**Kick-off: servo motor for the robot's main axes**

Our heavy six-axis robot needs a servo motor with a holding brake for its main axes. The same motor goes out as a spare. We plan 8,000 a year. It is a premium product: a stopped robot costs the customer more than a motor, but waste is still waste.

**Ratings:** 6.9 kW at 3,000 rpm, so 22 N m continuous; 110 N m peak. The drive runs on 400 V mains with a 560 V link and gives 16 A continuously and 80 A peak. It has a 24 V brake output, a winding-temperature input, and a position input that supplies 7 V at 10 kHz and reads sine and cosine.

**Robot side**
- Flange to IEC 60072 FF215: pilot 180 j6, four M12 screws on a 215 mm circle, driven from the motor's side.
- The reducer's pinion takes a spline DIN 5480 W32 x 0.8 x 30 x 38, 56 mm long with chamfer and run-out. The shaft end stands 77 mm out and has an M10 thread.
- 1,350 N radially at mid-spline. Gearbox oil stands at the flange.

**Cables:** M40 x 1.5 power plug (three phases, earth, brake pair) and 12-pole M23 x 1 signal plug. Both must be able to leave rearward.

**Room:** 335 mm behind the flange face, 215 mm square, connectors up to 175 mm above the shaft's axis. Mass up to 35 kg.

**Use**
- Without power it holds 40 N m, with no play.
- Ripple when turned without current: under 0.2 N m.
- A fitter can turn the axis from the rear with our 12 mm release socket, and change the position sensor with the motor in place.
- IP64. Starts at -15 °C; housing up to 100 °C at full load. No air or coolant is supplied.
- Bearings last 20,000 hours at rated speed and full radial load.

Processes and suppliers are open.

# The design

## What the axis asks of the motor

6,900 W at 314 rad/s is 22 N m. Iron, bearings and seal take about 1 N m more, so the magnets and winding must make 23. Peak is five times rated, and every joint from spline to flange must pass 110 N m, cold and hot.

The radial load acts 49 mm ahead of the flange face. With bearings centred 20 and 212.5 mm behind it, the front one carries 1,350 × 261.5 / 192.5 = 1,830 N and the rear one 480 N.

## The flange screws set the core's diameter

The M12 screws sit at radius 107.5 and are driven from behind, so the body needs a recess at each corner. An 18 mm screw head reaches in to radius 98.5. I put the recess floor at 94.5, keep 9.5 mm of housing, and get a core of 170 mm. The material beside the recesses becomes eight horns, four for the tie screws and four for the cover's.

| Choice | Taken | Alternative | Why it loses |
|---|---|---|---|
| Machine | Surface magnets, 8 poles | Induction | At about 8 kPa of air-gap shear, 23 N m needs a 157 mm core instead of 105; the motor is then 354 mm long, over the 335 |
| Stator section | Core in a housing | Bare painted stack | 299 sheet joints would have to keep water out |
| Locked bearing | Rear, beside the brake | Front | 177 mm of aluminium against steel opens the brake's gap by 0.16 mm over 80 K, half of its 0.3 |
| Brake | Permanent magnet, armature on a flat spring | Spring-applied disc on a splined hub | The spline's play lets the arm rock |

Behind the flange face lie the front shield (37.5 mm), stator housing (105), rear shield (87.5), and cover with cap (71.5): 301.5 mm.

## Getting 22 N m from 16 A

The stator bore is 108 mm and the banded rotor 106, a gap of 1 mm. Rated shear is 23 / (2π × 0.054² × 0.105) = 12 kPa. Whether the housing stays within 100 °C without a fan has to be worked out from the losses.

There are 36 slots and 72 turns a phase. With a fundamental of about 1.0 T in the gap when hot, flux linkage is 72 × 0.945 × 1.0 × 2 × 0.053 × 0.105 / 4 = 0.19 Wb, which gives 1.6 N m/A before leakage and saturation. I count on 1.48, so 16 A gives 23.7 N m. At 80 A I estimate 112. Both margins are thin.

Voltage is 98 V per 1,000 rpm when cold, so 294 V at rated speed; the link can give 560 / √2 = 396 V. Five 1.0 mm strands carry 16 A at 4.1 A/mm².

Eight poles and 36 slots cog every 5°. The rotor core is two packs of one sheet, the second turned over, which steps the poles by 2.5° and cancels the main ripple.

Magnets are glued on and held by a glass band 0.5 mm thick. At 3,000 rpm they press on it with 0.15 MPa, which is 16 MPa of hoop stress.

## Holding torque through aluminium that grows

**Core in housing.** The fit is 0.21 to 0.37 mm tight. At 100 °C the housing gains 170 × 11.5e-6 × 80 = 0.16 mm, so 0.05 remains. Through a wall of about 8 mm that leaves some 1.9 MPa, and at a friction of 0.1 at least 600 N m once the core's own give is taken off. No key is needed.

**Housing between shields.** Four M10 x 180 tie screws clamp the stack. At 20 N m each pulls 10 kN. Heat adds about 11 kN, because the aluminium outgrows the steel; -15 °C takes off about 5. Cold friction still holds 4 × 5.2 kN × 0.1 × 0.095 m = 198 N m. The peak needs 2.9 kN a screw, so uneven tightening and settling may take 2.3 at most; their sum is still to be done. Tightening harder would only load the aluminium more when hot.

**Rotor on shaft.** The core is pressed on 0.02 to 0.12 mm tight. Counting only the steel inside the lightening holes, 63 mm across, the loosest fit presses with 0.02 × 210,000 / 100 × (1 − 50² / 63²) = 15.5 MPa, which holds over 500 N m at a friction of 0.1. The key clocks the packs.

## Bearings, brake and position sensor

The front bearing is a 6208, floating under a 250 N wave spring. At 32.5 kN of rating, which the order must name, its life is (32.5 / 1.83)³ = 5,600 million turns, or 31,000 hours. The rear 6207 is locked by a retainer. A chosen shim ahead of it sets the brake's 0.3 mm gap to within 0.05 mm.

The bought brake is rated 45 N m and opens on 24 V. At 100 °C its magnet gives about 9% less flux, and the pull falls with the square: 45 × 0.91² = 37 N m, too little to be sure of the arm. It must give way to a brake that holds 40 N m even when its own coil has warmed it past the housing's 100 °C, so more than 40 / 0.91² = 48.3 N m cold. That may cost diameter, mass and coil current, but no length: the sensor change leaves none to spare. A frameless resolver suits the drive's input. It sits behind the rear wall, and three clamps let it be turned to the magnets' zero.

The rotating line is 354 mm long and our lathe takes 300, so the rear end is a separate stub, pressed in for good. It ends in the 12 mm hexagon, under a screwed cap. The hexagon is only 7 mm long and ends 277 mm behind the flange face, because the cover must be drawn off over it. Without its cap the cover reaches from 230 to 287, so it clears the stub at 287 + 277 − 230 = 334 of the 335. The lengths of front shield, housing, stub and cover may each be 0.3 mm out, and a thin shim ahead of the rear bearing sets the shaft back by up to 0.3 more, so all four must be held to 0.1. A hexagon of 18 mm would end at 288 and need 345.

## Keeping oil and water out

A double-lip FKM seal runs on a 38 mm track, 2 mm smaller than the bearing's bore, so the bearing passes it untouched. O-rings close the three spigots, both connector feet and the cap. The flange joint has none; we must ask whether the reducer seals it.

## How the pieces are made at 8,000 a year

| Pieces | Material | Process | What it asks of the shape |
|---|---|---|---|
| Front shield, rear shield, cover | A356 | Gravity die casting, turned, drilled | Draft, ribs, room for risers; horns and flange are too thick for a pressure die to feed |
| Stator housing | 6063-T6 | Extruded, sawn, turned | One section from end to end; horn hollows come free |
| Cap | 6061-T6 | Turned | Round, one slot |
| Shaft, resolver shaft | 42CrMo4 | Turned, milled, ground; spline hobbed, hardened, ground | A neck behind the teeth for hob and wheel |
| Stator and rotor sheets | M270-35A, 0.35 mm | Stamped from one strip, bonded | 300 of each; the rotor's fits inside the stator's bore |
| Rotor end plates | 304 | Stamped | Plain rings |
| Slot wedges | Pultruded GRP | Sawn | Plain strip |
| Bearing retainer, resolver clamps | DC01 | Stamped, zinc-plated | Flat |

Bought: bearings, brake, resolver, magnets, seals, connectors, slot papers, wire, screws and the temperature sensor.

## Leads that let the cover come off

Phase, brake and earth conductors go to the M40 elbow on the rear shield. Earth has its own screw. Resolver and temperature leads end in keyed sockets on the rear wall; plugs with slack leads run on to the M23 elbow on the cover. The elbows stand on opposite sides of the middle, so both cables can run rearward past each other.

## Order of assembly and service

1. Bond the core, shrink the housing over it, finish the spigots, wind and impregnate.
2. Press the stub into the shaft; add packs, end plates and nut; glue magnets, band and balance.
3. Fit the brake hub and front bearing to the rotor.
4. Fit the rear bearing and brake body in the rear shield, choose the shim, press this end onto the rotor and gauge the gap.
5. Lay the wave spring in the front shield, set the stator on the shield, lower the rotor in on guide rods against the magnets' pull, and tighten the tie screws.
6. Fit and zero the resolver; close cover, connectors and cap; press in the shaft seal.

To change the resolver, take off the cap, unplug the M23 cable and turn its elbow to the side, undo the four cover screws, draw the cover off, pull its two plugs, and free the resolver's nut, clamps, lead clip and socket. The new one must be zeroed again.

## Check against the brief

| Target | Verdict |
|---|---|
| 22 N m at 3,000 rpm, 16 A | To be tested; estimate 22.7 |
| 110 N m peak, 80 A | To be tested; estimate 111 after losses. The fits worked out above hold more; the tie screws' cold grip is open |
| Flange, spline, plugs, cables rearward, drive inputs | Met: 215 mm bolt circle, spline 56 long, shaft 77 out, M40 and M23 elbows that swivel rearward, resolver for 7 V at 10 kHz. Open: the pilot, drawn js6, must become j6; the drive's sensor type and brake current have to be asked |
| 335 long, 215 square, 175 high | Met: 301.5, 192, 158.5 |
| 35 kg | Estimate 30; to be weighed |
| Hold 40 N m without play | Missed when hot: about 37 of the rated 45; the stronger brake is to be tested, and its hub must grip without the key, which has 0.04 mm of play |
| Ripple under 0.2 N m | Estimate under 0.1; to be tested |
| Release socket, sensor change in place | Sensor change: 334 of the 335 as drawn, sure only once the lengths of front shield, housing, stub and cover are held to 0.1. The release socket's grip on 7 mm of hexagon has to be tried; the brake needs 24 V meanwhile, and the buyer must say if the fitter has it |
| IP64; oil at the flange; -15 °C start; 100 °C housing | To be tested |
| Bearings 20,000 h | Fatigue met, 31,000 h; grease to be tested |
| Premium cost level | Not costed; quotes are needed before release |

Weak spots still open:
- Hot, each tie screw head presses on the casting with 21 kN / 106 mm², about 200 MPa. Settling must be worked out once the casting's temper is set; a hardened washer would spread the load.
- The rear shield's tie screw horns have no room for risers and depend on chills; if trial castings are porous there, the core pins must go deeper.
- The two-piece shaft adds a press fit, whose grip must be calculated.

Rotor sheets are cut from the stator sheets' middles. Those middles weigh about 7 kg a motor, too much to throw away 8,000 times a year, and a rotor sheet 99 mm across leaves 4.5 mm of strip all round inside the 108 mm bore. Our press frees only one piece a stroke, so one tool at a supplier blanks both sheets; the price has to be asked.

The model below still has the 45 N m brake, which must be put right before it is released.

design.py (build123d, millimetres) builds the pieces and their assembly, and ends with product, the parts list, where each made piece names the folder of its shop programs. Its other words: bodies: what moves as one, the first standing still; joins: how the copies of a body hold; joints: a tree, each at 0 in the pose drawn; after: joints that move first; holds_by: the pair that keeps a setting, or hand, or load; stops: copies that meet at the end of a range; cables: drawn only; order: each copy with the way it comes from, and how far; show: about six seconds of the product at work; stands: false if it is held, hung or bolted down; mounted: what a wall, door or bench holds; part_of: the larger machine; in_place: wound, tied or threaded where it sits; yearly: how many are made in a year; spec: the ratings, loads, sizes and flows of such a product; drives: what moves each axis; tolerances: datums, sizes and fits that matter, by piece. Part 1 of 3:

FILE: design.py
import math
from functools import cache

from build123d import *


# The motor's own frame: z runs back from the flange face along the shaft, y is up, x is the side that the connectors face.
# A size that ends in _AT is such a z. A profile is a list of (radius, z), with a corner radius as a third number.

# Flange: IEC 60072 FF215, pilot 180 j6, for four M12 screws
FLANGE = 192
FLANGE_T = 12.5
FLANGE_CORNER_D = 242
PILOT_D, PILOT_H = 180, 4
PILOT_BORE = 168
BOLT_CIRCLE, BOLT_HOLE = 215, 14.5

# Body: a cross of four flats, with a recess behind each flange screw
BODY = 191
FLAT = 124
RECESS_R = 94.5  # from the axis to the floor of a recess
HORN_ROUND, RECESS_ROUND = 4.5, 6
FRONT_L, HOUSING_L, REAR_L, COVER_L = 37.5, 105, 87.5, 35.5
HOUSING_AT = FRONT_L
REAR_AT = HOUSING_AT + HOUSING_L
COVER_AT = REAR_AT + REAR_L
FRONT_DRAFT, REAR_DRAFT, COVER_DRAFT, CORE_DRAFT = 0.8, 0.6, 1, 2
STOCK = 1.2  # on the machined faces of the die castings
BLEND = 2  # in their inside corners
LEAD_IN = 0.5
SEAM, EAR_ROUND = 0.5, 1  # the broken edges at the body's joints; the rounded backs of the flange's ears

# Each flat ends in two horns: a tie screw runs through one, a cover screw through the other
HORN = (53, 84)
HORN_CORE_D = 13
HORN_PIN_D, TIE_PIN_D, PIN_REACH = 10.5, 9.5, 4  # the rear shield's horns are cored from the front, so many diameters deep
RISER_PAD, RISER_PAD_D = (-48.5, 82), 24  # on the rear shield's casting
HORN_TAIL, HORN_TAIL_D = (37, 88.5), 5.6
QUARTERS = (0, 90, 180, 270)
TIE_SCREW = (10, 180)  # 20 N m
TIE_HOLE, TIE_POCKET_R = 11, 9.4
TIE_HEAD_AT = 201.5
COVER_SCREW = (6, 35)
COVER_HOLE, COVER_POCKET_R = 6.6, 8.9
COVER_HEAD_AT = 255
DOWEL, DOWEL_PLACE = (5, 12), (-40, 87)  # clocks each of the three joints
DOWEL_HOLE, DOWEL_DEPTH = 5.3, 7.5

# The three spigots between the body's sections, each with an O-ring
SPIGOT_D, SPIGOT_L, SPIGOT_PLAY = 178, 6, 0.08
HOUSING_PLAY = 0.02  # H7/h7 on the housing's two, which line up the bearings and keep the shaft square to the flange
SPIGOT_RING = (175, 2)
SPIGOT_GROOVE_W, SPIGOT_LAND = 2.65, 1.5
SOCKET_DEPTH, SOCKET_MOUTH = 6.5, (0.75, 1.25)  # the mouth is wider than the free O-ring
ROOM_R = 87.8

# Front bearing 6208, floating, and its shaft seal
FRONT_BEARING = (40, 80, 18)
FRONT_BEARING_AT = 11
WAVE_SPRING, WAVES = (79, 70, 0.8, 3), 4  # outside, inside, sheet, working height
SEAL = (38, 62, 7)  # DIN 3760; its track is smaller than the bearing's bore, so that the bearing passes it untouched
SEAL_AT = -2
SEAL_STOP_D = 56
FRONT_WALL, FRONT_HUB_D, FRONT_HUB_AT = 5, 91, 30
RIB, RIB_DRAFT = 4.5, 2.5

# Rear bearing 6207, locked by a retainer
REAR_BEARING = (35, 72, 17)
REAR_BEARING_AT = 204
REAR_WALL, REAR_HUB_D = 6, 95
RETAINER = (100, 63, 3.04)  # outside, inside, sheet
RETAINER_NIP = 0.15  # the outer ring stands proud of the hub, even at its least width of 16.88
RETAINER_SCREW, RETAINER_HOLE, RETAINER_CIRCLE = (5, 12), 5.5, 85
BEARING_SHIM = (45, 35.1, 0.5)  # DIN 988, 0.2 to 0.8 thick: the one ahead of the bearing sets the brake's gap to 0.05, the one behind fills up to the circlip
REAR_CLIP = (33, 1.5, 5.6, 3.9)  # DIN 471: groove, thickness, lug, back; it passes the resolver's bore
CLIP_MARGIN = 3  # the metal that DIN 471 asks beside that groove
REAR_RELIEF_L = 10
BOSS_D = 12

# Stator: 36 slots, 8 poles, two layers in star, six turns of five strands a coil; 98 V at 1,000 rpm when cold
# With the magnets at 100 C it gives 23.7 N m at 16 A, of which iron, bearings and seal take about 1, and 112 N m at 80 A
SHEET_T = 0.35
SHEETS = round(HOUSING_L / SHEET_T)
CORE_D, CORE_BORE = 170, 108
CORE_SHRINK = 0.25  # the housing goes on at 150 C; at 100 C it has gained 0.16 on the core, and the least fit still holds 600 N m
CORE_STOP_D = 162
SLOTS, COIL_SPAN = 36, 4
SLOT_PITCH = 360 / SLOTS
TOOTH, SLOT_MOUTH, SLOT_ROUND = 5, 2.4, 0.8
WEDGE_R, SLOT_R, LAYER_R, YOKE_R = 55.5, 57, 66.5, 74
WEDGE_W = 4.6
PAPER_T, PAPER_GAP = 0.25, 0.05  # aramid: liners, separators and phase papers
LINER_CUFF, PAPER_LAP, SEPARATOR_LEG = 3, 2, 3
COIL_R = SLOT_R + 2 * (PAPER_T + PAPER_GAP)  # behind the liner's two flaps
LAYER_GAP = 0.8  # takes the separator and, lapped over its ends, the layer tapes
END_TURN, COIL_NOSE, COIL_GAP = 22, 6, 1.4
JOINT_RING = (60, 76, 7)  # inner radius, outer radius, thickness
JOINT_RING_AT = REAR_AT + END_TURN
SENSOR, SENSOR_PLACE = (3.2, 10), (27.5, 66.5)  # diameter and length; where its sleeve passes the rear wall
SENSOR_SLEEVE = (4.8, 3.3, 3)  # outside, inside, sealed end: reinforced insulation to EN 61800-5-1, from the winding through the rear wall
SLEEVE_BURIED, SLEEVE_BEND, SLEEVE_END_AT = 20, 15, 233.5  # its end lies so far on the coils' noses, laced in under the joint ring; then it bends to the rear
SENSOR_AT = JOINT_RING_AT + SENSOR_SLEEVE[0] / 2
SLEEVE_TIP_X = SENSOR_PLACE[0] - SLEEVE_BEND - SLEEVE_BURIED
SENSOR_X = SLEEVE_TIP_X + SENSOR_SLEEVE[2]
GROMMET_HOLE = 8

# Rotor
POLES, MAGNETS_IN_ROW = 8, 4
ROTOR_D, BAND_T, MAGNET_T, MAGNET_ARC = 106, 0.5, 4, 41
MAGNET_L = 26
ROTOR_CORE_R = ROTOR_D / 2 - BAND_T - MAGNET_T
ROTOR_BORE, ROTOR_TIGHT = 50, 0.06  # the core is pressed on warm, and the least fit holds 500 N m; the key clocks its two packs
POLE_OFFSET = 1.25  # from the keyway; the rear pack is turned over, which steps the poles by half a cogging period and leaves under 0.1 N m of it
ROTOR_RIB = (3.2, 1)  # between two rows of magnets: width, height
ROTOR_HOLE, ROTOR_HOLE_CIRCLE = 11, 74
END_PLATE_D, END_PLATE_BORE, END_PLATE_T = 104, 50.2, 3.04
ROTOR_KEY, ROTOR_KEY_DEPTH = (14, 9, 100), 5.5  # DIN 6885 A
ROTOR_NUT, THREAD_PLAY = (50, 70, 11), 0.1  # KM10, M50 x 1.5, 100 N m: it holds the end plates
ROTOR_NUT_AT = REAR_AT + END_PLATE_T

# Permanent-magnet brake
BRAKE_D, BRAKE_BORE, BRAKE_GAP = 100, 42, 0.3
BRAKE_HUB_AT, BRAKE_SEAT_AT = 157.5, 197.5
BRAKE_HUB = (56, 36, 90, 5)  # sleeve diameter and length, flange diameter and thickness
BRAKE_SPRING_T, ARMATURE_T = 0.5, 6
ARMATURE_AT = BRAKE_HUB_AT + BRAKE_HUB[3] + BRAKE_SPRING_T + BRAKE_GAP
BRAKE_BODY_AT = ARMATURE_AT + ARMATURE_T
BRAKE_COIL = (37, 45, 1, 12)  # inner and outer radius, from and to behind the pole faces
BRAKE_MAGNET_T, BRAKE_MAGNET_PLAY = 1.5, 0.03  # N38UH, magnetised radially; it lies behind the coil and parts the two poles
BRAKE_BYPASS = 0.5  # between outer pole and flange: with 24 V on the coil, the magnet's flux goes this way and leaves the armature
INNER_POLE_BEVEL, OUTER_POLE_BEVEL = 3, 1
BRAKE_STUD, BRAKE_STUD_CIRCLE = 6, 76
BRAKE_FLANGE = (130, 5)
BRAKE_POLE_L = BRAKE_SEAT_AT - BRAKE_FLANGE[1] - BRAKE_BODY_AT
BRAKE_SCREW, BRAKE_CIRCLE = (6, 16), 117
BRAKE_KEY, BRAKE_KEY_DEPTH = (12, 8, 32), 5  # DIN 6885 A
BRAKE_CLIP = (39.5, 1.75, 6.5, 4.5)  # DIN 471: groove, thickness, lug, back
BRAKE_CLIP_AT = BRAKE_HUB_AT + BRAKE_HUB[1]
BRAKE_BOSS_AT = BRAKE_SEAT_AT - 2
BRAKE_LEAD_IN, BRAKE_LEAD_ANGLE = 1, 118

# Earth terminal
EARTH_SCREW, EARTH_PLACE, EARTH_AT = (5, 12), (0, 64), 205.5
TERMINAL_PALM, TERMINAL_BARREL, TERMINAL_L = (8.5, 1.7), (4.8, 3.1, 7), 15.75  # width, thickness; outside, inside, length; from the screw to the end
LOCK_WASHER = (9.2, 5.1, 1.2)  # DIN 127 B
EARTH_GRIP = TERMINAL_PALM[1] + LOCK_WASHER[2]

# Resolver, size 21
RESOLVER_AT, RESOLVER_L = 238, 24
RESOLVER_FLANGE, RESOLVER_D = (52, 3), 48
RESOLVER_ROTOR = (17, 33)
RESOLVER_NUT = (17, 28, 5)  # KM3, M17 x 1
RESOLVER_BOSS_D = 82
CLAMP, CLAMP_SCREW, CLAMP_CIRCLE = (13, 10, 3.04), (3, 8), 62
CLAMP_RIM_D, CLAMP_RELIEF = 70, 0.5  # each clamp bridges from the boss's rim to the resolver's flange; 0.3 N m on its screw
CLAMP_HOLE, CLAMP_ROUND = 3.4, 2
CLAMP_AT = RESOLVER_AT + RESOLVER_FLANGE[1]

# P-clips: one on the back of a brake boss holds the resolver's leads, one on the brake's flange keeps its leads from the armature
LEAD_CLIP, LEAD_CLIP_BEND = (4, 12, 0.8), 1.5  # bundle, width and thickness of the band; inner radius of the upper leg
LEAD_CLIP_LINER = (14.4, 1.5, 3.21, 268)  # width, thickness, straight run and arc of the rubber
LEAD_CLIP_HOLE, LEAD_CLIP_OUT, LEAD_CLIP_END = 5.3, 11, 17  # the hole; its place and the legs' end, from the bundle
LEAD_CLIP_ANGLE, LEAD_CLIP_AT, LEAD_CLIP_GRIP = 315, COVER_AT + STOCK, 2 * LEAD_CLIP[2] + 0.2

# Keyed, latching plugs for resolver and winding sensor: their sockets stand on the backs of two brake bosses, and the cover comes off with the plugs
PLUG_PITCH, PLUG_H, PLUG_L, PLUG_DEPTH = 3, 7, 14, 9
PLUG_KEY, PLUG_LATCH = (1, 0.8), (3, 0.8, 0.5)  # width, height; width, thickness, barb
SOCKET_L, SOCKET_WALL, SOCKET_LUG = 17, 1.5, (8, 3)  # the lug's width and thickness
RESOLVER_POLES, RESOLVER_PLUG_ANGLE = 6, 225
SENSOR_POLES, SENSOR_PLUG_ANGLE = 2, 45

# Shaft; its spline is DIN 5480 W32 x 0.8 x 30 x 38, centred on the flanks
SHAFT_OUT = 77
SPLINE_D, SPLINE_L, SPLINE_TEETH, SPLINE_MODULE = 32, 56, 38, 0.8
SPLINE_ANGLE, SPLINE_SHIFT, SPLINE_PLAY = 30, 0.45, 0.02  # teeth 1.672 thick, less the play
NECK_D, NECK_RAMP = 30.6, 3.5
# The shop has no 30 degree hob: the gaps are roughed with a gear hob, which goes deeper than the standard asks, and the flanks are ground when hard
HOB_ANGLE, HOB_SHIFT, SPLINE_FORM_D = 25, 0.5, 30.5  # the ground flanks run out at that diameter, at the hub's tips
RUN_OUT_R = 20  # the neck dips behind the teeth, so that hob and wheel run out freely
SPLINE_PITCH_D, SPLINE_TIP_D, SPLINE_ROOT_D = SPLINE_MODULE * SPLINE_TEETH, SPLINE_D - 0.2 * SPLINE_MODULE, SPLINE_MODULE * (SPLINE_TEETH - 2.5 + 2 * HOB_SHIFT)
TIP_THREAD = (10, 20)
TIGHT, JOURNAL_TIGHT = 0.02, 0.01  # dowels and brake hub; the k5 journals
COLLAR_D = 56
FRONT_CLIP = (37.5, 1.75, 6, 4.4)  # DIN 471: groove, thickness, lug, back

# Resolver shaft: the shaft's rear end, a piece of its own as the lathe takes 300 at most
STUB_PLUG, STUB_TIGHT = (18, 40), 0.045
STUB_GUIDE, STUB_PLAY = (20, 17), 0.02  # a sliding fit under the bearing, so that the press doesn't swell its journal
STUB_COLLAR, STUB_NECK_D = (34.9, 8.5), 24  # the collar seats on the shaft's end, and carries the bearing's circlip
RELEASE_D, RELEASE_HEX, RELEASE_L, STUB_END_AT = 14, 12, 7, 277  # takes the 12 mm socket of the release tool; the cover, without its cap, is drawn off over it within the 335 mm

# Cover and cap
CROWN, CROWN_FLAT, CROWN_AT, CROWN_R = 150, 84, 280, 400
COVER_WALL = 4
CAP_D, CAP_AT, CAP_L = 38, 287, 14.5
CAP_GROOVE = (1.3, 1.5, 2.5)  # width, depth, from the end
CAP_BOSS_D = 44
CAP_THREAD = (30, 1.5, 11)
CAP_RING, CAP_RING_BORE, CAP_RING_W = (27.5, 2), 30.6, 3
CAP_HOLLOW, CAP_SLOT = (21, 9), (24, 3.5, 2.5)

# Elbow connectors: place on the top flat (x, z), height of the pad, foot, screws and opening
POWER_PLACE, POWER_PAD = (-35, 166), 96.5
POWER_FOOT, POWER_HOLES, POWER_SCREW, POWER_OPENING = (40, 4), 32, (4, 10), 24
POWER_RING = (26, 1.5)
POWER_AXIS, POWER_MOUTH, POWER_NOSE = 37.5, 62, (40, 36, 18)  # M40 x 1.5: thread, bore, length
POWER_PINS = [(0, 6.75), (-6.75, 0), (0, -6.75), (6.75, 0)]  # earth, U, V, W
BRAKE_PINS = [(-7.8, 8), (7.8, 8)]
POWER_PIN_D, BRAKE_PIN_D, POWER_PIN_TAIL = 3.6, 2, 20
SIGNAL_PLACE, SIGNAL_PAD = (26, 249.5), 95
SIGNAL_FOOT, SIGNAL_HOLES, SIGNAL_SCREW, SIGNAL_OPENING = (28, 3), 20, (3, 8), 15
SIGNAL_RING = (17, 1.5)
SIGNAL_AXIS, SIGNAL_MOUTH, SIGNAL_NOSE = 26.5, 39, (23, 19.5, 13)  # M23 x 1
SIGNAL_PIN_D, SIGNAL_PIN_TAIL = 1, 12

# Labels, left blank: x and z on the top flat
LABEL_T = 0.1
TYPE_LABEL, TEST_LABEL = (-24, 209.5), (3, 26)
WARNING_LABELS = [(-90, 5, 120), (0, -5, 124)]  # first the turn about the shaft


def turned(point, degrees):
    c, s = math.cos(math.radians(degrees)), math.sin(math.radians(degrees))
    return (point[0] * c - point[1] * s, point[0] * s + point[1] * c)


def on_circle(diameter, count, start=0):
    return [turned((diameter / 2, 0), start + 360 * k / count) for k in range(count)]


def lean(length, degrees):
    return length * math.tan(math.radians(degrees))


def corners(pitch):
    return [turned((pitch / 2, pitch / 2), a) for a in QUARTERS]


TIE_PLACES = [turned(HORN, a) for a in QUARTERS]
COVER_PLACES = [turned((-HORN[0], HORN[1]), a) for a in QUARTERS]
RISER_PLACES = [turned(RISER_PAD, a) for a in QUARTERS]
BOLT_PLACES = on_circle(BOLT_CIRCLE, 4, 45)
BRAKE_PLACES = on_circle(BRAKE_CIRCLE, 4, 45)
LEAD_CLIP_PLACE = turned((BRAKE_CIRCLE / 2, 0), LEAD_CLIP_ANGLE)
PLUG_PLACES = [turned((BRAKE_CIRCLE / 2, 0), a) for a in (RESOLVER_PLUG_ANGLE, SENSOR_PLUG_ANGLE)]
BRAKE_LEAD_R = math.sqrt((BRAKE_CIRCLE / 2) ** 2 - LEAD_CLIP_OUT**2)
BRAKE_LEAD_SCREW = turned((BRAKE_LEAD_R, -LEAD_CLIP_OUT), BRAKE_LEAD_ANGLE)
RETAINER_PLACES = on_circle(RETAINER_CIRCLE, 4)
CLAMP_ANGLES = (30, 150, 270)
CLAMP_PLACES = [turned((CLAMP_CIRCLE / 2, 0), a) for a in CLAMP_ANGLES]
SIGNAL_PINS = on_circle(11.6, 9, 270) + on_circle(4.6, 3, 90)
TAP_PITCH = {3: 0.5, 4: 0.7, 5: 0.8, 6: 1, 10: 1.5}
BASE = (Align.CENTER, Align.CENTER, Align.MIN)


# ---------------------------------------------------------------- sketches and features that several pieces share


def outline(points, plane=Plane.XY):
    """A polygon whose corners are rounded where a point has a third number."""
    with BuildSketch() as flat:
        Polygon(*[p[:2] for p in points], align=None)
        for x, y, radius in (p for p in points if len(p) == 3):
            fillet(flat.vertices().sort_by_distance((x, y, 0))[0], radius)
    face = flat.face()
    return plane * (face if face.normal_at().Z > 0 else -face)


def section(profile):
    return outline(profile, Plane.XZ)


def bore_section(profile):
    """The room between a profile and the axis."""
    return section([(0, profile[0][1]), *profile, (0, profile[-1][1])])


def body_points(inset=0):
    half, horn = BODY / 2 - inset, FLAT / 2 - inset
    floor = (RECESS_R - inset) * math.sqrt(2) - horn
    outer, inner = HORN_ROUND - inset, RECESS_ROUND + inset
    quarter = [(half, horn, outer), (floor, horn, inner), (horn, floor, inner), (horn, half, outer)]
    return [(*turned(p, a), p[2]) for a in QUARTERS for p in quarter]


def horn_core(place, tail=True):
    """The hollow in a horn: a round, drawn out toward the middle of its flat."""
    order = 1 if abs(place[0]) < abs(place[1]) else -1
    end = [math.copysign(t, p) for t, p in zip(HORN_TAIL[::order], place)]
    big, small = HORN_CORE_D / 2, HORN_TAIL_D / 2
    heading = math.degrees(math.atan2(end[1] - place[1], end[0] - place[0]))
    spread = math.degrees(math.acos((big - small) / math.dist(place, end)))
    rim = lambda centre, r, a: Vector(*centre) + Vector(*turned((r, 0), heading + a))
    with BuildSketch() as core:
        if tail:
            with BuildLine():
                ThreePointArc(rim(end, small, -spread), rim(end, small, 0), rim(end, small, spread))
                Line(rim(end, small, spread), rim(place, big, spread))
                ThreePointArc(rim(place, big, spread), rim(place, big, 180), rim(place, big, -spread))
                Line(rim(place, big, -spread), rim(end, small, -spread))
            make_face()
        else:
            with Locations(place):
                Circle(big)
    return core.face()


def core_pin(d, length):
    """It stands on the parting face, and ends in a round."""
    with BuildPart() as pin:
        revolve(bore_section([(d / 2, -STOCK), (d / 2 - lean(length, 1.5), length, BLEND)]), Axis.Z)
    return pin.part


def screw_pocket(place, radius, z):
    """The pocket for a screw's head, open to the flat and to the recess; it looks toward the flange."""
    sx, sy = (math.copysign(1, p) for p in place)
    x, y, reach = place[0] - sx * radius, place[1] - sy * radius, 3 * radius
    return -outline([(x, y, radius), (x + sx * reach, y), (x + sx * reach, y + sy * reach), (x, y + sy * reach)], Plane.XY.offset(z))


def rib(start, end, z, angle, width):
    """A section of a radial rib."""
    return outline([turned(p, angle) for p in [(start, -width / 2), (end, -width / 2), (end, width / 2), (start, width / 2)]], Plane.XY.offset(z))


def rib_pockets(inner, outer, depth):
    """The rounded pockets between eight radial ribs, from their crests at z = 0 to a wall."""
    with BuildPart() as pockets:
        with BuildSketch() as between:
            Circle(outer)
            Circle(inner, mode=Mode.SUBTRACT)
            with PolarLocations(0, 4, 0, 180):
                Rectangle(2 * BODY, RIB, mode=Mode.SUBTRACT)
            fillet(between.vertices(), 1.5 * BLEND)
        extrude(amount=depth, taper=RIB_DRAFT)
        fillet(pockets.edges().group_by(Axis.Z)[-1], 0.8 * BLEND)
    return pockets.part


def tap_depths(size, engaged):
    """How deep a blind hole is tapped and drilled for a screw that goes in so far."""
    return engaged + 1.6 * TAP_PITCH[size], engaged + 3.2 * TAP_PITCH[size]


def drilled(d, depth):
    """A blind hole down from z = 0, with the drill's point."""
    with BuildPart() as hole:
        revolve(section([(0, 1), (d / 2, 1), (d / 2, -depth), (0, -depth - 0.3 * d)]), Axis.Z)
    return hole.part


def reamed(d, depth):
    with BuildPart() as hole:
        add(drilled(round(d - 0.2, 1), depth + 0.6))
        with Locations((0, 0, -depth)):
            Cylinder(d / 2, depth + 1, align=BASE)
    return hole.part


def tapped(size, engaged):
    thread, depth = tap_depths(size, engaged)
    with BuildPart() as hole:
        add(drilled(size - TAP_PITCH[size], depth))
        with Locations((0, 0, -thread)):
            Cylinder(size / 2, thread + 1, align=BASE)
    return hole.part


def facing_rear(places, z):
    return [Location((x, y, z)) for x, y in places]


def facing_front(places, z):
    return [Location((x, y, z), (180, 0, 0)) for x, y in places]


def facing_up(x, y, z):
    return Location((x, y, z), (-90, 0, 0))


def socket_profile(z, way):
    """The counterbore that takes a spigot; way is 1 if it runs rearward from the face at z."""
    r, (wide, long) = SPIGOT_D / 2, SOCKET_MOUTH
    return [(r + 2 * wide, z - way * long), (r + wide, z), (r, z + way * long), (r, z + way * SOCKET_DEPTH)]


def spigot_profile(z, way, play=SPIGOT_PLAY):
    """A spigot with its O-ring groove, from its tip to the face at z; way is 1 if it points rearward."""
    r, groove = (SPIGOT_D - play) / 2, SPIGOT_RING[0] / 2
    steps = [(r - LEAD_IN, SPIGOT_L), (r, SPIGOT_L - LEAD_IN), (r, SPIGOT_LAND + SPIGOT_GROOVE_W), (groove, SPIGOT_LAND + SPIGOT_GROOVE_W), (groove, SPIGOT_LAND), (r, SPIGOT_LAND), (r, 0)]
    return [(radius, z + way * out) for radius, out in steps]


def spigot_waste(z, way):
    """What the lathe takes off round a spigot of the housing."""
    far, beyond = FLANGE_CORNER_D / 2, z + way * (SPIGOT_L + 2)
    return section([(0, z + way * SPIGOT_L), *spigot_profile(z, way, HOUSING_PLAY), (far, z), (far, beyond), (0, beyond)])


def seam_waste(inset, z, way):
    """What the chamfer mill takes off the body's outline at the joint face z; way is 1 if the piece lies behind it."""
    with BuildPart() as waste:
        with Locations((0, 0, z + way * 2 * SEAM)):
            Cylinder(FLANGE, 4 * SEAM)
        loft([outline(body_points(inset + SEAM - deep), Plane.XY.offset(z + way * deep)) for deep in (-SEAM, 5 * SEAM)], ruled=True, mode=Mode.SUBTRACT)
    return waste.part


def circles_at(builder, z, within):
    """The whole circles that lie at z."""
    return [edge for edge in builder.edges().filter_by(GeomType.CIRCLE).filter_by_position(Axis.Z, z - 0.01, z + 0.01) if edge.is_closed and edge.radius < within]


def flat_at(builder, z):
    return builder.faces().filter_by(Plane.XY).filter_by_position(Axis.Z, z - 0.01, z + 0.01)[0]


def connector_pad(place, foot, top):
    """The pad under a connector, from the parting face to behind its foot."""
    x, half = place[0], foot[0] / 2 + 2
    return outline([(x - half, ROOM_R), (x + half, ROOM_R), (x + half, top), (x - half, top)], Plane.XY.offset(-STOCK))


# ---------------------------------------------------------------- front shield

SEAL_STOP_AT = SEAL_AT + SEAL[2]
SPRING_AT = FRONT_BEARING_AT - WAVE_SPRING[3]
FRONT_WEB_AT = FRONT_BEARING_AT + 4
FRONT_BORE = [(FRONT_BEARING[1] / 2 + LEAD_IN, FRONT_HUB_AT), (FRONT_BEARING[1] / 2, FRONT_HUB_AT - 2 * LEAD_IN), (FRONT_BEARING[1] / 2, SPRING_AT), (SEAL_STOP_D / 2, SPRING_AT), (SEAL_STOP_D / 2, SEAL_STOP_AT)]
SEAL_BORE = [(SEAL[1] / 2 + LEAD_IN, SEAL_AT - LEAD_IN), (SEAL[1] / 2, SEAL_AT + 2 * LEAD_IN), (SEAL[1] / 2, SEAL_STOP_AT), (SEAL_STOP_D / 2, SEAL_STOP_AT)]
PILOT_PROFILE = [(PILOT_D / 2 - LEAD_IN, -PILOT_H), (PILOT_D / 2, LEAD_IN - PILOT_H), (PILOT_D / 2, 0), (FLANGE_CORNER_D / 2 + 1, 0)]
TIE_ENGAGED = FRONT_L - (TIE_HEAD_AT - TIE_SCREW[1])


@cache
def front_shield_casting():
    end, grown = FRONT_L + STOCK, (FLANGE - BODY) / 2 - 0.1
    hub, wall = FRONT_HUB_D / 2 + lean(FRONT_HUB_AT - FLANGE_T, CORE_DRAFT), ROOM_R - lean(end - FLANGE_T, CORE_DRAFT)
    with BuildPart() as room:  # the inside
        revolve(section([(hub, FLANGE_T), (wall, FLANGE_T), (ROOM_R, end), (0, end), (0, FRONT_HUB_AT + STOCK), (FRONT_HUB_D / 2, FRONT_HUB_AT + STOCK)]), Axis.Z)
        with Locations(*facing_front([(0, 0)], FLANGE_T)):
            add(rib_pockets(hub, wall, FLANGE_T - FRONT_WALL))
    with BuildPart() as casting:
        with Locations((0, 0, -STOCK)):  # the flange plate, trimmed to its outline once the body is blended into it
            Cylinder(FLANGE, FLANGE_T + STOCK, align=BASE)
        extrude(outline(body_points(-grown), Plane.XY.offset(-STOCK)), end + STOCK, taper=FRONT_DRAFT)
        fillet(flat_at(casting, FLANGE_T).inner_wires()[0].edges(), 1.5)
        with BuildSketch(Plane.XY.offset(-STOCK)) as flange:
            Rectangle(FLANGE, FLANGE)
            Circle(FLANGE_CORNER_D / 2, mode=Mode.INTERSECT)
            fillet(flange.vertices(), HORN_ROUND)
        extrude(amount=end + STOCK, taper=FRONT_DRAFT, mode=Mode.INTERSECT)
        fillet([edge for edge in casting.edges().filter_by_position(Axis.Z, FLANGE_T - 0.01, FLANGE_T + 0.01) if edge.center().length > FLANGE_CORNER_D / 2 - 2], EAR_ROUND)
        pilot = PILOT_D / 2 + STOCK
        revolve(section([(PILOT_BORE / 2 - 2, 0), (PILOT_BORE / 2, -PILOT_H - STOCK), (pilot, -PILOT_H - STOCK), (pilot + 0.3, 0)]), Axis.Z)
        revolve(bore_section([(SEAL[1] / 2 + 7, SEAL_AT - LEAD_IN), (SEAL[1] / 2 + 10, 0)]), Axis.Z)  # the seal's boss
        fillet(circles_at(casting, -STOCK, FLANGE / 2), BLEND)
        add(room.part, mode=Mode.SUBTRACT)
        seat = FRONT_BEARING[1] / 2 - STOCK  # the seal's bore is cast solid: the riser stands on it, and feeds the hub
        revolve(bore_section([(seat - 0.9, FRONT_WEB_AT, BLEND), (seat, FRONT_HUB_AT + 2 * STOCK)]), Axis.Z, mode=Mode.SUBTRACT)
    return casting.part


def make_front_shield():
    with BuildPart() as shield:
        add(front_shield_casting())
        split(bisect_by=Plane.XY.offset(FRONT_L), keep=Keep.BOTTOM)
        revolve(section([(0, -2 * PILOT_H), (0, -PILOT_H), *PILOT_PROFILE, (PILOT_PROFILE[-1][0], -2 * PILOT_H)]), Axis.Z, mode=Mode.SUBTRACT)
        revolve(bore_section(socket_profile(FRONT_L, -1)), Axis.Z, mode=Mode.SUBTRACT)
        revolve(bore_section([(FRONT_HUB_D / 2 + 1, FRONT_L), (FRONT_HUB_D / 2 + 1, FRONT_HUB_AT), *FRONT_BORE]), Axis.Z, mode=Mode.SUBTRACT)
        revolve(bore_section(SEAL_BORE), Axis.Z, mode=Mode.SUBTRACT)
        with Locations(*BOLT_PLACES):
            Cylinder(BOLT_HOLE / 2, FLANGE_T + 1, align=BASE, mode=Mode.SUBTRACT)
        with Locations(*facing_rear(TIE_PLACES, FRONT_L)):
            add(tapped(TIE_SCREW[0], TIE_ENGAGED), mode=Mode.SUBTRACT)
        with Locations(*facing_rear([DOWEL_PLACE], FRONT_L)):
            add(drilled(DOWEL_HOLE, DOWEL_DEPTH), mode=Mode.SUBTRACT)
    return shield.part


# ---------------------------------------------------------------- stator housing: z = 0 is its front face

HOUSING_BORE = [(CORE_D / 2 + LEAD_IN, HOUSING_L + SPIGOT_L), (CORE_D / 2, HOUSING_L + SPIGOT_L - 2 * LEAD_IN), (CORE_D / 2, 0), (CORE_STOP_D / 2, 0)]


def housing_section():
    with BuildSketch() as profile:
        add(outline(body_points()))
        Circle(CORE_STOP_D / 2, mode=Mode.SUBTRACT)
        for place in TIE_PLACES + COVER_PLACES:
            add(horn_core(place, tail=place != COVER_PLACES[0]), mode=Mode.SUBTRACT)
    return profile.face()


def make_stator_housing():
    with BuildPart() as housing:
        extrude(housing_section().moved(Pos(Z=-SPIGOT_L)), HOUSING_L + 2 * SPIGOT_L, dir=(0, 0, 1))
        revolve(spigot_waste(0, -1), Axis.Z, mode=Mode.SUBTRACT)
        revolve(spigot_waste(HOUSING_L, 1), Axis.Z, mode=Mode.SUBTRACT)
        revolve(bore_section(HOUSING_BORE[:-1]), Axis.Z, mode=Mode.SUBTRACT)
        add([seam_waste(0, 0, 1), seam_waste(0, HOUSING_L, -1)], mode=Mode.SUBTRACT)
        with Locations(*facing_front([DOWEL_PLACE], 0), *facing_rear([DOWEL_PLACE], HOUSING_L)):
            add(reamed(DOWEL[0] - TIGHT, DOWEL_DEPTH), mode=Mode.SUBTRACT)
    return housing.part


# ---------------------------------------------------------------- rear shield: z = 0 is its front face

REAR_HUB = REAR_BEARING_AT + RETAINER_NIP - REAR_AT
REAR_SEAT = REAR_BEARING_AT + REAR_BEARING[2] - REAR_AT
REAR_RELIEF = REAR_SEAT + REAR_RELIEF_L
REAR_FLOOR = REAR_L + STOCK - REAR_WALL
REAR_BOSS = BRAKE_BOSS_AT - REAR_AT
BRAKE_SEAT = BRAKE_SEAT_AT - REAR_AT
RESOLVER_SEAT, RESOLVER_TOP = RESOLVER_AT - REAR_AT, CLAMP_AT - REAR_AT
BRAKE_RECESS = [(BRAKE_FLANGE[0] / 2 + LEAD_IN, REAR_BOSS), (BRAKE_FLANGE[0] / 2 + 0.02, REAR_BOSS + LEAD_IN), (BRAKE_FLANGE[0] / 2 + 0.02, BRAKE_SEAT), (RETAINER[0] / 2 + 1, BRAKE_SEAT)]
REAR_BORE = [
    (RETAINER[0] / 2 + 1, REAR_HUB), (REAR_BEARING[1] / 2 + LEAD_IN, REAR_HUB), (REAR_BEARING[1] / 2, REAR_HUB + 2 * LEAD_IN), (REAR_BEARING[1] / 2, REAR_SEAT),
    (RETAINER[1] / 2, REAR_SEAT), (RETAINER[1] / 2, REAR_RELIEF), (RESOLVER_D / 2, REAR_RELIEF), (RESOLVER_D / 2, RESOLVER_SEAT),
]
CLAMP_LAND, CLAMP_ENGAGED = RESOLVER_TOP - CLAMP_RELIEF, CLAMP_SCREW[1] - CLAMP[2] - CLAMP_RELIEF
RESOLVER_BORE = [
    (CLAMP_RIM_D / 2 + CLAMP_RELIEF, RESOLVER_TOP), (CLAMP_RIM_D / 2, CLAMP_LAND), (RESOLVER_FLANGE[0] / 2 + LEAD_IN, CLAMP_LAND),
    (RESOLVER_FLANGE[0] / 2 + 0.02, CLAMP_LAND - LEAD_IN), (RESOLVER_FLANGE[0] / 2 + 0.02, RESOLVER_SEAT), (RESOLVER_D / 2, RESOLVER_SEAT),
]
POWER_SEAT = facing_up(POWER_PLACE[0], POWER_PAD, POWER_PLACE[1] - REAR_AT)
COVER_ENGAGED = COVER_SCREW[1] - (COVER_HEAD_AT - COVER_AT)
REAR_RIM = BODY / 2 - lean(REAR_L, REAR_DRAFT)


@cache
def rear_shield_casting():
    end, hub, crest = REAR_L + STOCK, REAR_HUB - STOCK, REAR_HUB + 3
    inner, wall = REAR_HUB_D / 2 + lean(crest - hub, CORE_DRAFT), ROOM_R - lean(crest, 1.5)
    with BuildPart() as room:  # the inside
        revolve(section([(0, -STOCK), (ROOM_R, -STOCK), (wall, crest), (inner, crest), (REAR_HUB_D / 2, hub), (0, hub)]), Axis.Z)
        for angle in QUARTERS:  # these carry and centre the brake
            loft([rib(BRAKE_CIRCLE / 2, ROOM_R, z, angle + 45, width) for z, width in ((REAR_BOSS, RIB - 1), (crest, RIB))], mode=Mode.SUBTRACT)
        with Locations((0, 0, crest)):
            add(rib_pockets(inner, wall, REAR_FLOOR - crest))
        for places, top in ((BRAKE_PLACES, BRAKE_SEAT - STOCK), ([EARTH_PLACE], EARTH_AT - REAR_AT)):
            with Locations(*facing_rear(places, top)):
                Cone(BOSS_D / 2, BOSS_D / 2 + lean(REAR_L - top, RIB_DRAFT), REAR_L - top, align=BASE, mode=Mode.SUBTRACT)
    with BuildPart() as casting:
        extrude(outline(body_points(), Plane.XY.offset(-STOCK)), end + STOCK, taper=REAR_DRAFT)
        extrude(connector_pad(POWER_PLACE, POWER_FOOT, POWER_PAD + 1.5 * STOCK), POWER_PLACE[1] - REAR_AT + POWER_FOOT[0] / 2 + 2 + STOCK, taper=REAR_DRAFT)
        spigot, tip = SPIGOT_D / 2, REAR_L + SPIGOT_L + STOCK
        revolve(section([(spigot - 5.5, REAR_L), (spigot + STOCK + 0.3, REAR_L), (spigot + STOCK, tip), (spigot - 5, tip)]), Axis.Z)
        revolve(bore_section([(RESOLVER_BOSS_D / 2 + 0.6, REAR_L), (RESOLVER_BOSS_D / 2, RESOLVER_TOP + STOCK)]), Axis.Z)
        fillet(circles_at(casting, end, spigot), BLEND)
        add(room.part, mode=Mode.SUBTRACT)
        seat, relief = (d / 2 - STOCK for d in (REAR_BEARING[1], RETAINER[1]))  # the resolver's bore is cast solid: the riser stands on it, and feeds the hub
        cored = [(seat, hub - 1), (seat - 0.8, REAR_SEAT - STOCK, BLEND), (relief, REAR_SEAT - STOCK), (relief - 0.6, REAR_RELIEF - STOCK, BLEND)]
        revolve(bore_section(cored), Axis.Z, mode=Mode.SUBTRACT)
        for place in TIE_PLACES:
            extrude(screw_pocket(place, TIE_POCKET_R, tip), tip - (TIE_HEAD_AT - REAR_AT), taper=1, mode=Mode.SUBTRACT)
        for places, d in ((TIE_PLACES, TIE_PIN_D), (COVER_PLACES, HORN_PIN_D)):
            with Locations(*places):
                add(core_pin(d, PIN_REACH * d), mode=Mode.SUBTRACT)
        with Locations(*facing_rear(RISER_PLACES, REAR_L)):  # the lathe takes these pads off
            Cone(RISER_PAD_D / 2, RISER_PAD_D / 2 - 0.3, tip - REAR_L, align=BASE)
    return casting.part


def make_rear_shield():
    with BuildPart() as shield:
        add(rear_shield_casting())
        split(bisect_by=Plane.XY, keep=Keep.TOP)
        split(bisect_by=Plane.XY.offset(RESOLVER_TOP), keep=Keep.BOTTOM)
        split(bisect_by=Plane.XZ.offset(-POWER_PAD), keep=Keep.TOP)
        revolve(bore_section(socket_profile(0, 1)), Axis.Z, mode=Mode.SUBTRACT)
        inside, far, tip = SPIGOT_D / 2 - 8, FLANGE_CORNER_D / 2, REAR_L + SPIGOT_L
        revolve(section([(inside, tip), *spigot_profile(REAR_L, 1), (far, REAR_L), (far, tip + 2), (inside, tip + 2)]), Axis.Z, mode=Mode.SUBTRACT)
        revolve(bore_section(BRAKE_RECESS + REAR_BORE), Axis.Z, mode=Mode.SUBTRACT)
        revolve(bore_section(RESOLVER_BORE[:-1]), Axis.Z, mode=Mode.SUBTRACT)
        with Locations(*TIE_PLACES):
            Cylinder(TIE_HOLE / 2, REAR_L, align=BASE, mode=Mode.SUBTRACT)
        with Locations((*SENSOR_PLACE, REAR_L)):
            Cylinder(GROMMET_HOLE / 2, 2 * REAR_WALL + 2, mode=Mode.SUBTRACT)
        blind_holes = [
            (facing_front([DOWEL_PLACE], 0), drilled(DOWEL_HOLE, DOWEL_DEPTH)),
            (facing_front(BRAKE_PLACES, BRAKE_SEAT), tapped(BRAKE_SCREW[0], BRAKE_SCREW[1] - BRAKE_FLANGE[1])),
            (facing_front(RETAINER_PLACES, REAR_HUB), tapped(RETAINER_SCREW[0], RETAINER_SCREW[1] - RETAINER[2])),
            (facing_front([EARTH_PLACE], EARTH_AT - REAR_AT), tapped(EARTH_SCREW[0], EARTH_SCREW[1] - EARTH_GRIP)),
            (facing_rear([DOWEL_PLACE], REAR_L), reamed(DOWEL[0] - TIGHT, DOWEL_DEPTH)),
            (facing_rear(COVER_PLACES, REAR_L), tapped(COVER_SCREW[0], COVER_ENGAGED)),
            (facing_rear(CLAMP_PLACES, CLAMP_LAND), tapped(CLAMP_SCREW[0], CLAMP_ENGAGED)),
            (facing_rear([LEAD_CLIP_PLACE], REAR_L + STOCK), tapped(RETAINER_SCREW[0], RETAINER_SCREW[1] - LEAD_CLIP_GRIP)),
            (facing_rear(PLUG_PLACES, REAR_L + STOCK), tapped(CLAMP_SCREW[0], CLAMP_SCREW[1] - SOCKET_LUG[1])),
            ([POWER_SEAT * Pos(p) for p in corners(POWER_HOLES)], tapped(POWER_SCREW[0], POWER_SCREW[1] - POWER_FOOT[1])),
            ([POWER_SEAT], drilled(POWER_OPENING, POWER_OPENING)),
        ]
        for places, hole in blind_holes:
            with Locations(*places):
                add(hole, mode=Mode.SUBTRACT)
    return shield.part


# ---------------------------------------------------------------- cover: z = 0 is its front face

CAP_SEAT = CAP_AT - COVER_AT
CAP_BOSS_END = CAP_SEAT - CAP_THREAD[2] - 2
CAP_BORE = [(CAP_RING_BORE / 2 + LEAD_IN, CAP_SEAT), (CAP_RING_BORE / 2, CAP_SEAT - LEAD_IN), (CAP_RING_BORE / 2, CAP_SEAT - CAP_RING_W), (CAP_THREAD[0] / 2, CAP_SEAT - CAP_RING_W - 0.3), (CAP_THREAD[0] / 2, CAP_BOSS_END - 1)]
SIGNAL_SEAT = facing_up(SIGNAL_PLACE[0], SIGNAL_PAD, SIGNAL_PLACE[1] - COVER_AT)


def crown(inset, base):
    """The eight-sided crown, arched from top to bottom."""
    half, flat, top = CROWN / 2 - inset, CROWN_FLAT / 2 - 0.4 * inset, CROWN_AT - COVER_AT - inset
    with BuildPart() as dome:
        extrude(outline([(*turned(p, a), 10 - inset) for a in QUARTERS for p in ((half, flat), (flat, half))], Plane.XY.offset(base)), top - base + 1, taper=4)
        with Locations((0, 0, top - CROWN_R)):
            Cylinder(CROWN_R, 2 * CROWN, rotation=(0, 90, 0), mode=Mode.INTERSECT)
        fillet(dome.faces().sort_by(Axis.Z)[-1].edges(), 1.5)
    return dome.part


@cache
def cover_casting():
    floor = COVER_L - COVER_WALL
    with BuildPart() as room:  # the inside
        revolve(bore_section([(ROOM_R, -STOCK), (ROOM_R - lean(floor, CORE_DRAFT), floor, BLEND)]), Axis.Z)
        add(crown(COVER_WALL, floor - 1))
        revolve(bore_section([(CAP_BOSS_D / 2 - 2, CAP_BOSS_END), (CAP_BOSS_D / 2 - 1, CAP_SEAT)]), Axis.Z, mode=Mode.SUBTRACT)
    with BuildPart() as casting:
        extrude(outline(body_points(BODY / 2 - REAR_RIM), Plane.XY.offset(-STOCK)), COVER_L + STOCK, taper=COVER_DRAFT)
        fillet(casting.faces().sort_by(Axis.Z)[-1].edges(), 1.5)
        extrude(connector_pad(SIGNAL_PLACE, SIGNAL_FOOT, SIGNAL_PAD + 1.5 * STOCK), SIGNAL_PLACE[1] - COVER_AT + SIGNAL_FOOT[0] / 2 + STOCK, taper=COVER_DRAFT)
        add(crown(0, COVER_L - 1))
        fillet(flat_at(casting, COVER_L).inner_wires()[0].edges(), 1.5)
        revolve(bore_section([(CAP_BOSS_D / 2 + 0.5, CAP_BOSS_END), (CAP_BOSS_D / 2, CAP_SEAT + STOCK)]), Axis.Z)
        fillet(casting.edges(Select.NEW), 1.5)
        add(room.part, mode=Mode.SUBTRACT)
        for place in COVER_PLACES:
            extrude(screw_pocket(place, COVER_POCKET_R, COVER_L), COVER_AT + COVER_L - COVER_HEAD_AT, taper=3, mode=Mode.SUBTRACT)
    return casting.part


def make_cover():
    with BuildPart() as cover:
        add(cover_casting())
        split(bisect_by=Plane.XY, keep=Keep.TOP)
        split(bisect_by=Plane.XY.offset(CAP_SEAT), keep=Keep.BOTTOM)
        split(bisect_by=Plane.XZ.offset(-SIGNAL_PAD), keep=Keep.TOP)
        revolve(bore_section(socket_profile(0, 1)), Axis.Z, mode=Mode.SUBTRACT)
        revolve(bore_section(CAP_BORE), Axis.Z, mode=Mode.SUBTRACT)
        add(seam_waste(BODY / 2 - REAR_RIM, 0, 1), mode=Mode.SUBTRACT)
        with Locations(*COVER_PLACES):
            Cylinder(COVER_HOLE / 2, COVER_L, align=BASE, mode=Mode.SUBTRACT)
        with Locations(*facing_front([DOWEL_PLACE], 0)):
            add(drilled(DOWEL_HOLE, DOWEL_DEPTH), mode=Mode.SUBTRACT)
        with Locations(*[SIGNAL_SEAT * Pos(p) for p in corners(SIGNAL_HOLES)]):
            add(tapped(SIGNAL_SCREW[0], SIGNAL_SCREW[1] - SIGNAL_FOOT[1]), mode=Mode.SUBTRACT)
        with Locations(SIGNAL_SEAT):
            add(drilled(SIGNAL_OPENING, SIGNAL_OPENING), mode=Mode.SUBTRACT)
    return cover.part


# ---------------------------------------------------------------- cap: z = 0 is the face that seats on the cover

CAP_GROOVE_AT = CAP_L - CAP_GROOVE[2] - CAP_GROOVE[0]


def make_cap():
    r, thread, neck = CAP_D / 2, CAP_THREAD[0] / 2, CAP_RING[0] / 2
    with BuildPart() as cap:
        plug = [(thread - 1.2, -CAP_THREAD[2]), (thread, 1.2 - CAP_THREAD[2]), (thread, -CAP_RING_W), (neck, -CAP_RING_W), (neck, 0)]
        revolve(bore_section([*plug, (r, 0), (r, CAP_L - 0.8), (r - 0.8, CAP_L)]), Axis.Z)
        with BuildSketch(Plane.XZ):
            with Locations((r - CAP_GROOVE[1], CAP_GROOVE_AT)):
                Rectangle(2 * CAP_GROOVE[1], CAP_GROOVE[0], align=Align.MIN)
        revolve(axis=Axis.Z, mode=Mode.SUBTRACT)
        with Locations((0, 0, -CAP_THREAD[2])):
            Cylinder(CAP_HOLLOW[0] / 2, CAP_THREAD[2] + CAP_HOLLOW[1], align=BASE, mode=Mode.SUBTRACT)
        with BuildSketch(Plane.XY.offset(CAP_L)):
            SlotOverall(*CAP_SLOT[:2], rotation=90)
        extrude(amount=-CAP_SLOT[2], mode=Mode.SUBTRACT)
    return cap.part


# ---------------------------------------------------------------- shaft and resolver shaft: z = 0 lies in the flange face

FRONT_SHOULDER_AT = FRONT_BEARING_AT + FRONT_BEARING[2]
COLLAR_AT = HOUSING_AT - END_PLATE_T
REAR_SHOULDER_AT = REAR_BEARING_AT - BEARING_SHIM[2]
REAR_CLIP_AT = REAR_BEARING_AT + REAR_BEARING[2] + BEARING_SHIM[2]
SHAFT_END_AT = REAR_CLIP_AT - CLIP_MARGIN
STUB_NECK_AT = SHAFT_END_AT + STUB_COLLAR[1]
RESOLVER_NUT_AT = RESOLVER_AT + RESOLVER_L
ROTOR_KEY_AT = HOUSING_AT + HOUSING_L / 2
BRAKE_KEY_AT = BRAKE_HUB_AT + BRAKE_HUB[1] / 2
SEAL_TRACK, FRONT_JOURNAL, ROTOR_SEAT, NUT_THREAD = SEAL[0] / 2, (FRONT_BEARING[0] + JOURNAL_TIGHT) / 2, (ROTOR_BORE + ROTOR_TIGHT) / 2, (ROTOR_NUT[0] - THREAD_PLAY) / 2
BRAKE_JOURNAL, REAR_JOURNAL, RESOLVER_JOURNAL = (BRAKE_BORE + TIGHT) / 2, (REAR_BEARING[0] + JOURNAL_TIGHT) / 2, (RESOLVER_ROTOR[0] - STUB_PLAY) / 2
SHAFT_FRONT = [  # from the tip to the collar
    (SPLINE_ROOT_D / 2 - 0.2, -SHAFT_OUT), (SPLINE_TIP_D / 2, 2 - SHAFT_OUT), (SPLINE_TIP_D / 2, -PILOT_H),
    (SEAL_TRACK - 1, -PILOT_H), (SEAL_TRACK, 2.5 - PILOT_H), (SEAL_TRACK, SEAL_STOP_AT + LEAD_IN),
    (FRONT_JOURNAL, SEAL_STOP_AT + LEAD_IN + 1.5), (FRONT_JOURNAL, FRONT_SHOULDER_AT),
    (ROTOR_BORE / 2, FRONT_SHOULDER_AT), (COLLAR_D / 2, FRONT_SHOULDER_AT + 3), (COLLAR_D / 2, COLLAR_AT),
]
SHAFT_REAR = [  # from the rear end to the collar
    (REAR_JOURNAL - LEAD_IN, SHAFT_END_AT), (REAR_JOURNAL, SHAFT_END_AT - 1), (REAR_JOURNAL, REAR_SHOULDER_AT),
    (BRAKE_JOURNAL - LEAD_IN, REAR_SHOULDER_AT), (BRAKE_JOURNAL, REAR_SHOULDER_AT - 1), (BRAKE_JOURNAL, BRAKE_HUB_AT),
    (NUT_THREAD - 1, BRAKE_HUB_AT), (NUT_THREAD, BRAKE_HUB_AT - 1), (NUT_THREAD, REAR_AT), (ROTOR_SEAT, REAR_AT - LEAD_IN), (ROTOR_SEAT, COLLAR_AT),
]
PLUG_R, GUIDE_R, STUB_R = (STUB_PLUG[0] + STUB_TIGHT) / 2, (STUB_GUIDE[0] - STUB_PLAY) / 2, STUB_COLLAR[0] / 2
GUIDE_AT, PLUG_AT = SHAFT_END_AT - STUB_GUIDE[1], SHAFT_END_AT - STUB_PLUG[1]
STUB_SOCKET = [
    (STUB_GUIDE[0] / 2 + 1, SHAFT_END_AT), (STUB_GUIDE[0] / 2, SHAFT_END_AT - 1.7), (STUB_GUIDE[0] / 2, GUIDE_AT - LEAD_IN),
    (STUB_PLUG[0] / 2, GUIDE_AT - 2.2), (STUB_PLUG[0] / 2, PLUG_AT - LEAD_IN),
]
STUB_PILOT = (STUB_PLUG[0] - 1, STUB_PLUG[1] + 1.5)  # drilled ahead of the socket: diameter, depth
SPLINE_END, DIP_R = SPLINE_L - SHAFT_OUT, SPLINE_ROOT_D / 2 - 0.05
DIP_END = SPLINE_END + math.sqrt(RUN_OUT_R**2 - (RUN_OUT_R + DIP_R - NECK_D / 2) ** 2)
NECK = [(SPLINE_TIP_D / 2, SPLINE_END - NECK_RAMP), (DIP_R, SPLINE_END), (NECK_D / 2, DIP_END), (NECK_D / 2, -PILOT_H), (SPLINE_TIP_D / 2, -PILOT_H)]
FRONT_GROOVE = (FRONT_CLIP[0] / 2, FRONT_BEARING_AT - FRONT_CLIP[1] - 0.1, FRONT_BEARING_AT)  # radius, from, to

BRAKE_GROOVE = (BRAKE_CLIP[0] / 2, BRAKE_CLIP_AT, BRAKE_CLIP_AT + BRAKE_CLIP[1] + 0.1)
REAR_GROOVE = (REAR_CLIP[0] / 2, REAR_CLIP_AT, REAR_CLIP_AT + REAR_CLIP[1] + 0.1)
KEYWAYS = [(ROTOR_KEY, ROTOR_KEY_AT, ROTOR_BORE / 2 - ROTOR_KEY_DEPTH), (BRAKE_KEY, BRAKE_KEY_AT, BRAKE_BORE / 2 - BRAKE_KEY_DEPTH)]  # key, middle, floor
STUB_FRONT = [(PLUG_R - LEAD_IN, PLUG_AT), (PLUG_R, PLUG_AT + 1.5), (PLUG_R, GUIDE_AT), (GUIDE_R, GUIDE_AT + 1.7), (GUIDE_R, SHAFT_END_AT), (STUB_R, SHAFT_END_AT)]
STUB_REAR = [
    (RELEASE_D / 2 - 1, STUB_END_AT), (RELEASE_D / 2, STUB_END_AT - 1), (RELEASE_D / 2, RESOLVER_NUT_AT + 7.5), (RESOLVER_JOURNAL, RESOLVER_NUT_AT + 6),
    (RESOLVER_JOURNAL, RESOLVER_AT), (STUB_NECK_D / 2, RESOLVER_AT), (STUB_NECK_D / 2, STUB_NECK_AT), (STUB_R - LEAD_IN, STUB_NECK_AT), (STUB_R, STUB_NECK_AT - LEAD_IN),
]


def groove_section(r, start, end):
    return section([(r, start), (r + 3, start), (r + 3, end), (r, end)])


def flank_point(d, side, angle=SPLINE_ANGLE, shift=SPLINE_SHIFT, play=SPLINE_PLAY):
    """Where an involute flank of the gap on +x crosses that diameter."""
    pressure, involute = math.radians(angle), lambda a: math.tan(a) - a
    width = SPLINE_MODULE * (math.pi / 2 - 2 * shift * math.tan(pressure)) + play
    half = width / SPLINE_PITCH_D + involute(math.acos(SPLINE_PITCH_D * math.cos(pressure) / d)) - involute(pressure)
    return turned((d / 2, 0), side * math.degrees(half))


def spline_gap():
    near, far = ([flank_point(d, side) for d in (SPLINE_FORM_D, (SPLINE_FORM_D + SPLINE_D) / 2, SPLINE_D)] for side in (-1, 1))
    root = [flank_point(SPLINE_ROOT_D, side, HOB_ANGLE, HOB_SHIFT, 0) for side in (-1, 1)]
    with BuildPart() as gap:
        with BuildSketch(Plane.XY.offset(SPLINE_END)):
            with BuildLine():
                ThreePointArc(*near)
                Line(near[2], far[2])
                ThreePointArc(*far[::-1])
                Polyline(far[0], *root[::-1], near[0])
            make_face()
        extrude(amount=-SPLINE_L)
    return gap.part


def make_shaft():
    with BuildPart() as shaft:
        revolve(bore_section(SHAFT_FRONT + SHAFT_REAR[::-1]), Axis.Z)
        with BuildSketch(Plane.XZ):
            with BuildLine():
                Polyline(*NECK[2:], *NECK[:2])
                RadiusArc(*NECK[1:3], RUN_OUT_R)
            make_face()
        revolve(axis=Axis.Z, mode=Mode.SUBTRACT)
        for groove in (FRONT_GROOVE, BRAKE_GROOVE):
            revolve(groove_section(*groove), Axis.Z, mode=Mode.SUBTRACT)
        gap = spline_gap()
        with PolarLocations(0, SPLINE_TEETH):
            add(gap, mode=Mode.SUBTRACT)
        for (width, height, length), middle, floor in KEYWAYS:
            with BuildSketch(Plane.XZ.offset(-floor)):
                with Locations((0, middle)):
                    SlotOverall(length, width, rotation=90)
            extrude(amount=-height, mode=Mode.SUBTRACT)
        with Locations(*facing_front([(0, 0)], -SHAFT_OUT)):
            add(tapped(*TIP_THREAD), mode=Mode.SUBTRACT)
        with Locations((0, 0, SHAFT_END_AT)):
            add(drilled(*STUB_PILOT), mode=Mode.SUBTRACT)
        revolve(bore_section(STUB_SOCKET), Axis.Z, mode=Mode.SUBTRACT)
    return shaft.part


def make_resolver_shaft():
    with BuildPart() as stub:
        revolve(bore_section(STUB_FRONT + STUB_REAR[::-1]), Axis.Z)
        revolve(groove_section(*REAR_GROOVE), Axis.Z, mode=Mode.SUBTRACT)
        with BuildSketch(Plane.XY.offset(STUB_END_AT)):
            Circle(RELEASE_D)
            RegularPolygon(RELEASE_HEX / 2, 6, major_radius=False, mode=Mode.SUBTRACT)
        extrude(amount=-RELEASE_L, mode=Mode.SUBTRACT)
    return stub.part


# ---------------------------------------------------------------- stator and rotor


def slot_half(r):
    """Half the width of a slot between parallel teeth."""
    return lean(r, SLOT_PITCH / 2) - TOOTH / 2 / math.cos(math.radians(SLOT_PITCH / 2))


def both_sides(points):
    return [(x, -y, *radius) for x, y, *radius in points] + points[::-1]


SLOT_OUTLINE = both_sides([(CORE_BORE / 2 - 1, SLOT_MOUTH / 2), (WEDGE_R, SLOT_MOUTH / 2), (WEDGE_R, slot_half(WEDGE_R)), (YOKE_R, slot_half(YOKE_R), SLOT_ROUND)])


def make_stator_sheet():
    with BuildPart() as sheet:
        with BuildSketch():
            Circle((CORE_D + CORE_SHRINK) / 2)
            Circle(CORE_BORE / 2, mode=Mode.SUBTRACT)
            with PolarLocations(0, SLOTS):
                add(outline(SLOT_OUTLINE), mode=Mode.SUBTRACT)
        extrude(amount=SHEET_T)
    return sheet.part


def make_slot_liner():
    """Once the coils are in, its two edges are folded over them and lap across the slot, behind the wedge."""
    first, second, floor = SLOT_R, SLOT_R + PAPER_T + PAPER_GAP, YOKE_R - PAPER_T
    lined = lambda r: slot_half(r) - PAPER_T
    tip = lined(first) - 2 * PAPER_GAP
    outside = [(first, -tip), (first, slot_half(first)), (YOKE_R, slot_half(YOKE_R), SLOT_ROUND), (YOKE_R, -slot_half(YOKE_R), SLOT_ROUND), (second, -slot_half(second)), (second, tip)]
    inside = [(second + PAPER_T, tip), (second + PAPER_T, -lined(second + PAPER_T)), *both_sides([(floor, lined(floor), SLOT_ROUND - PAPER_T)]), (first + PAPER_T, lined(first + PAPER_T)), (first + PAPER_T, -tip)]
    with BuildPart() as liner:
        extrude(outline(outside + inside, Plane.XY.offset(-LINER_CUFF)), HOUSING_L + 2 * LINER_CUFF)
    return liner.part


def make_slot_separator():
    """A channel over the outer coil side, between the slot's two layers."""
    top = LAYER_R + LAYER_GAP / 2
    edge = lambda r, papers: (r, slot_half(r) - papers * PAPER_T)
    half = [edge(top - PAPER_T, 1), edge(top + SEPARATOR_LEG, 1), edge(top + SEPARATOR_LEG, 2), edge(top, 2)]
    with BuildPart() as separator:
        extrude(outline(both_sides(half), Plane.XY.offset(-LINER_CUFF - PAPER_LAP)), HOUSING_L + 2 * (LINER_CUFF + PAPER_LAP))
    return separator.part


def make_slot_wedge():
    with BuildPart() as wedge:
        Box(SLOT_R - WEDGE_R, WEDGE_W, HOUSING_L + 2 * LINER_CUFF, align=BASE)
    return wedge.part
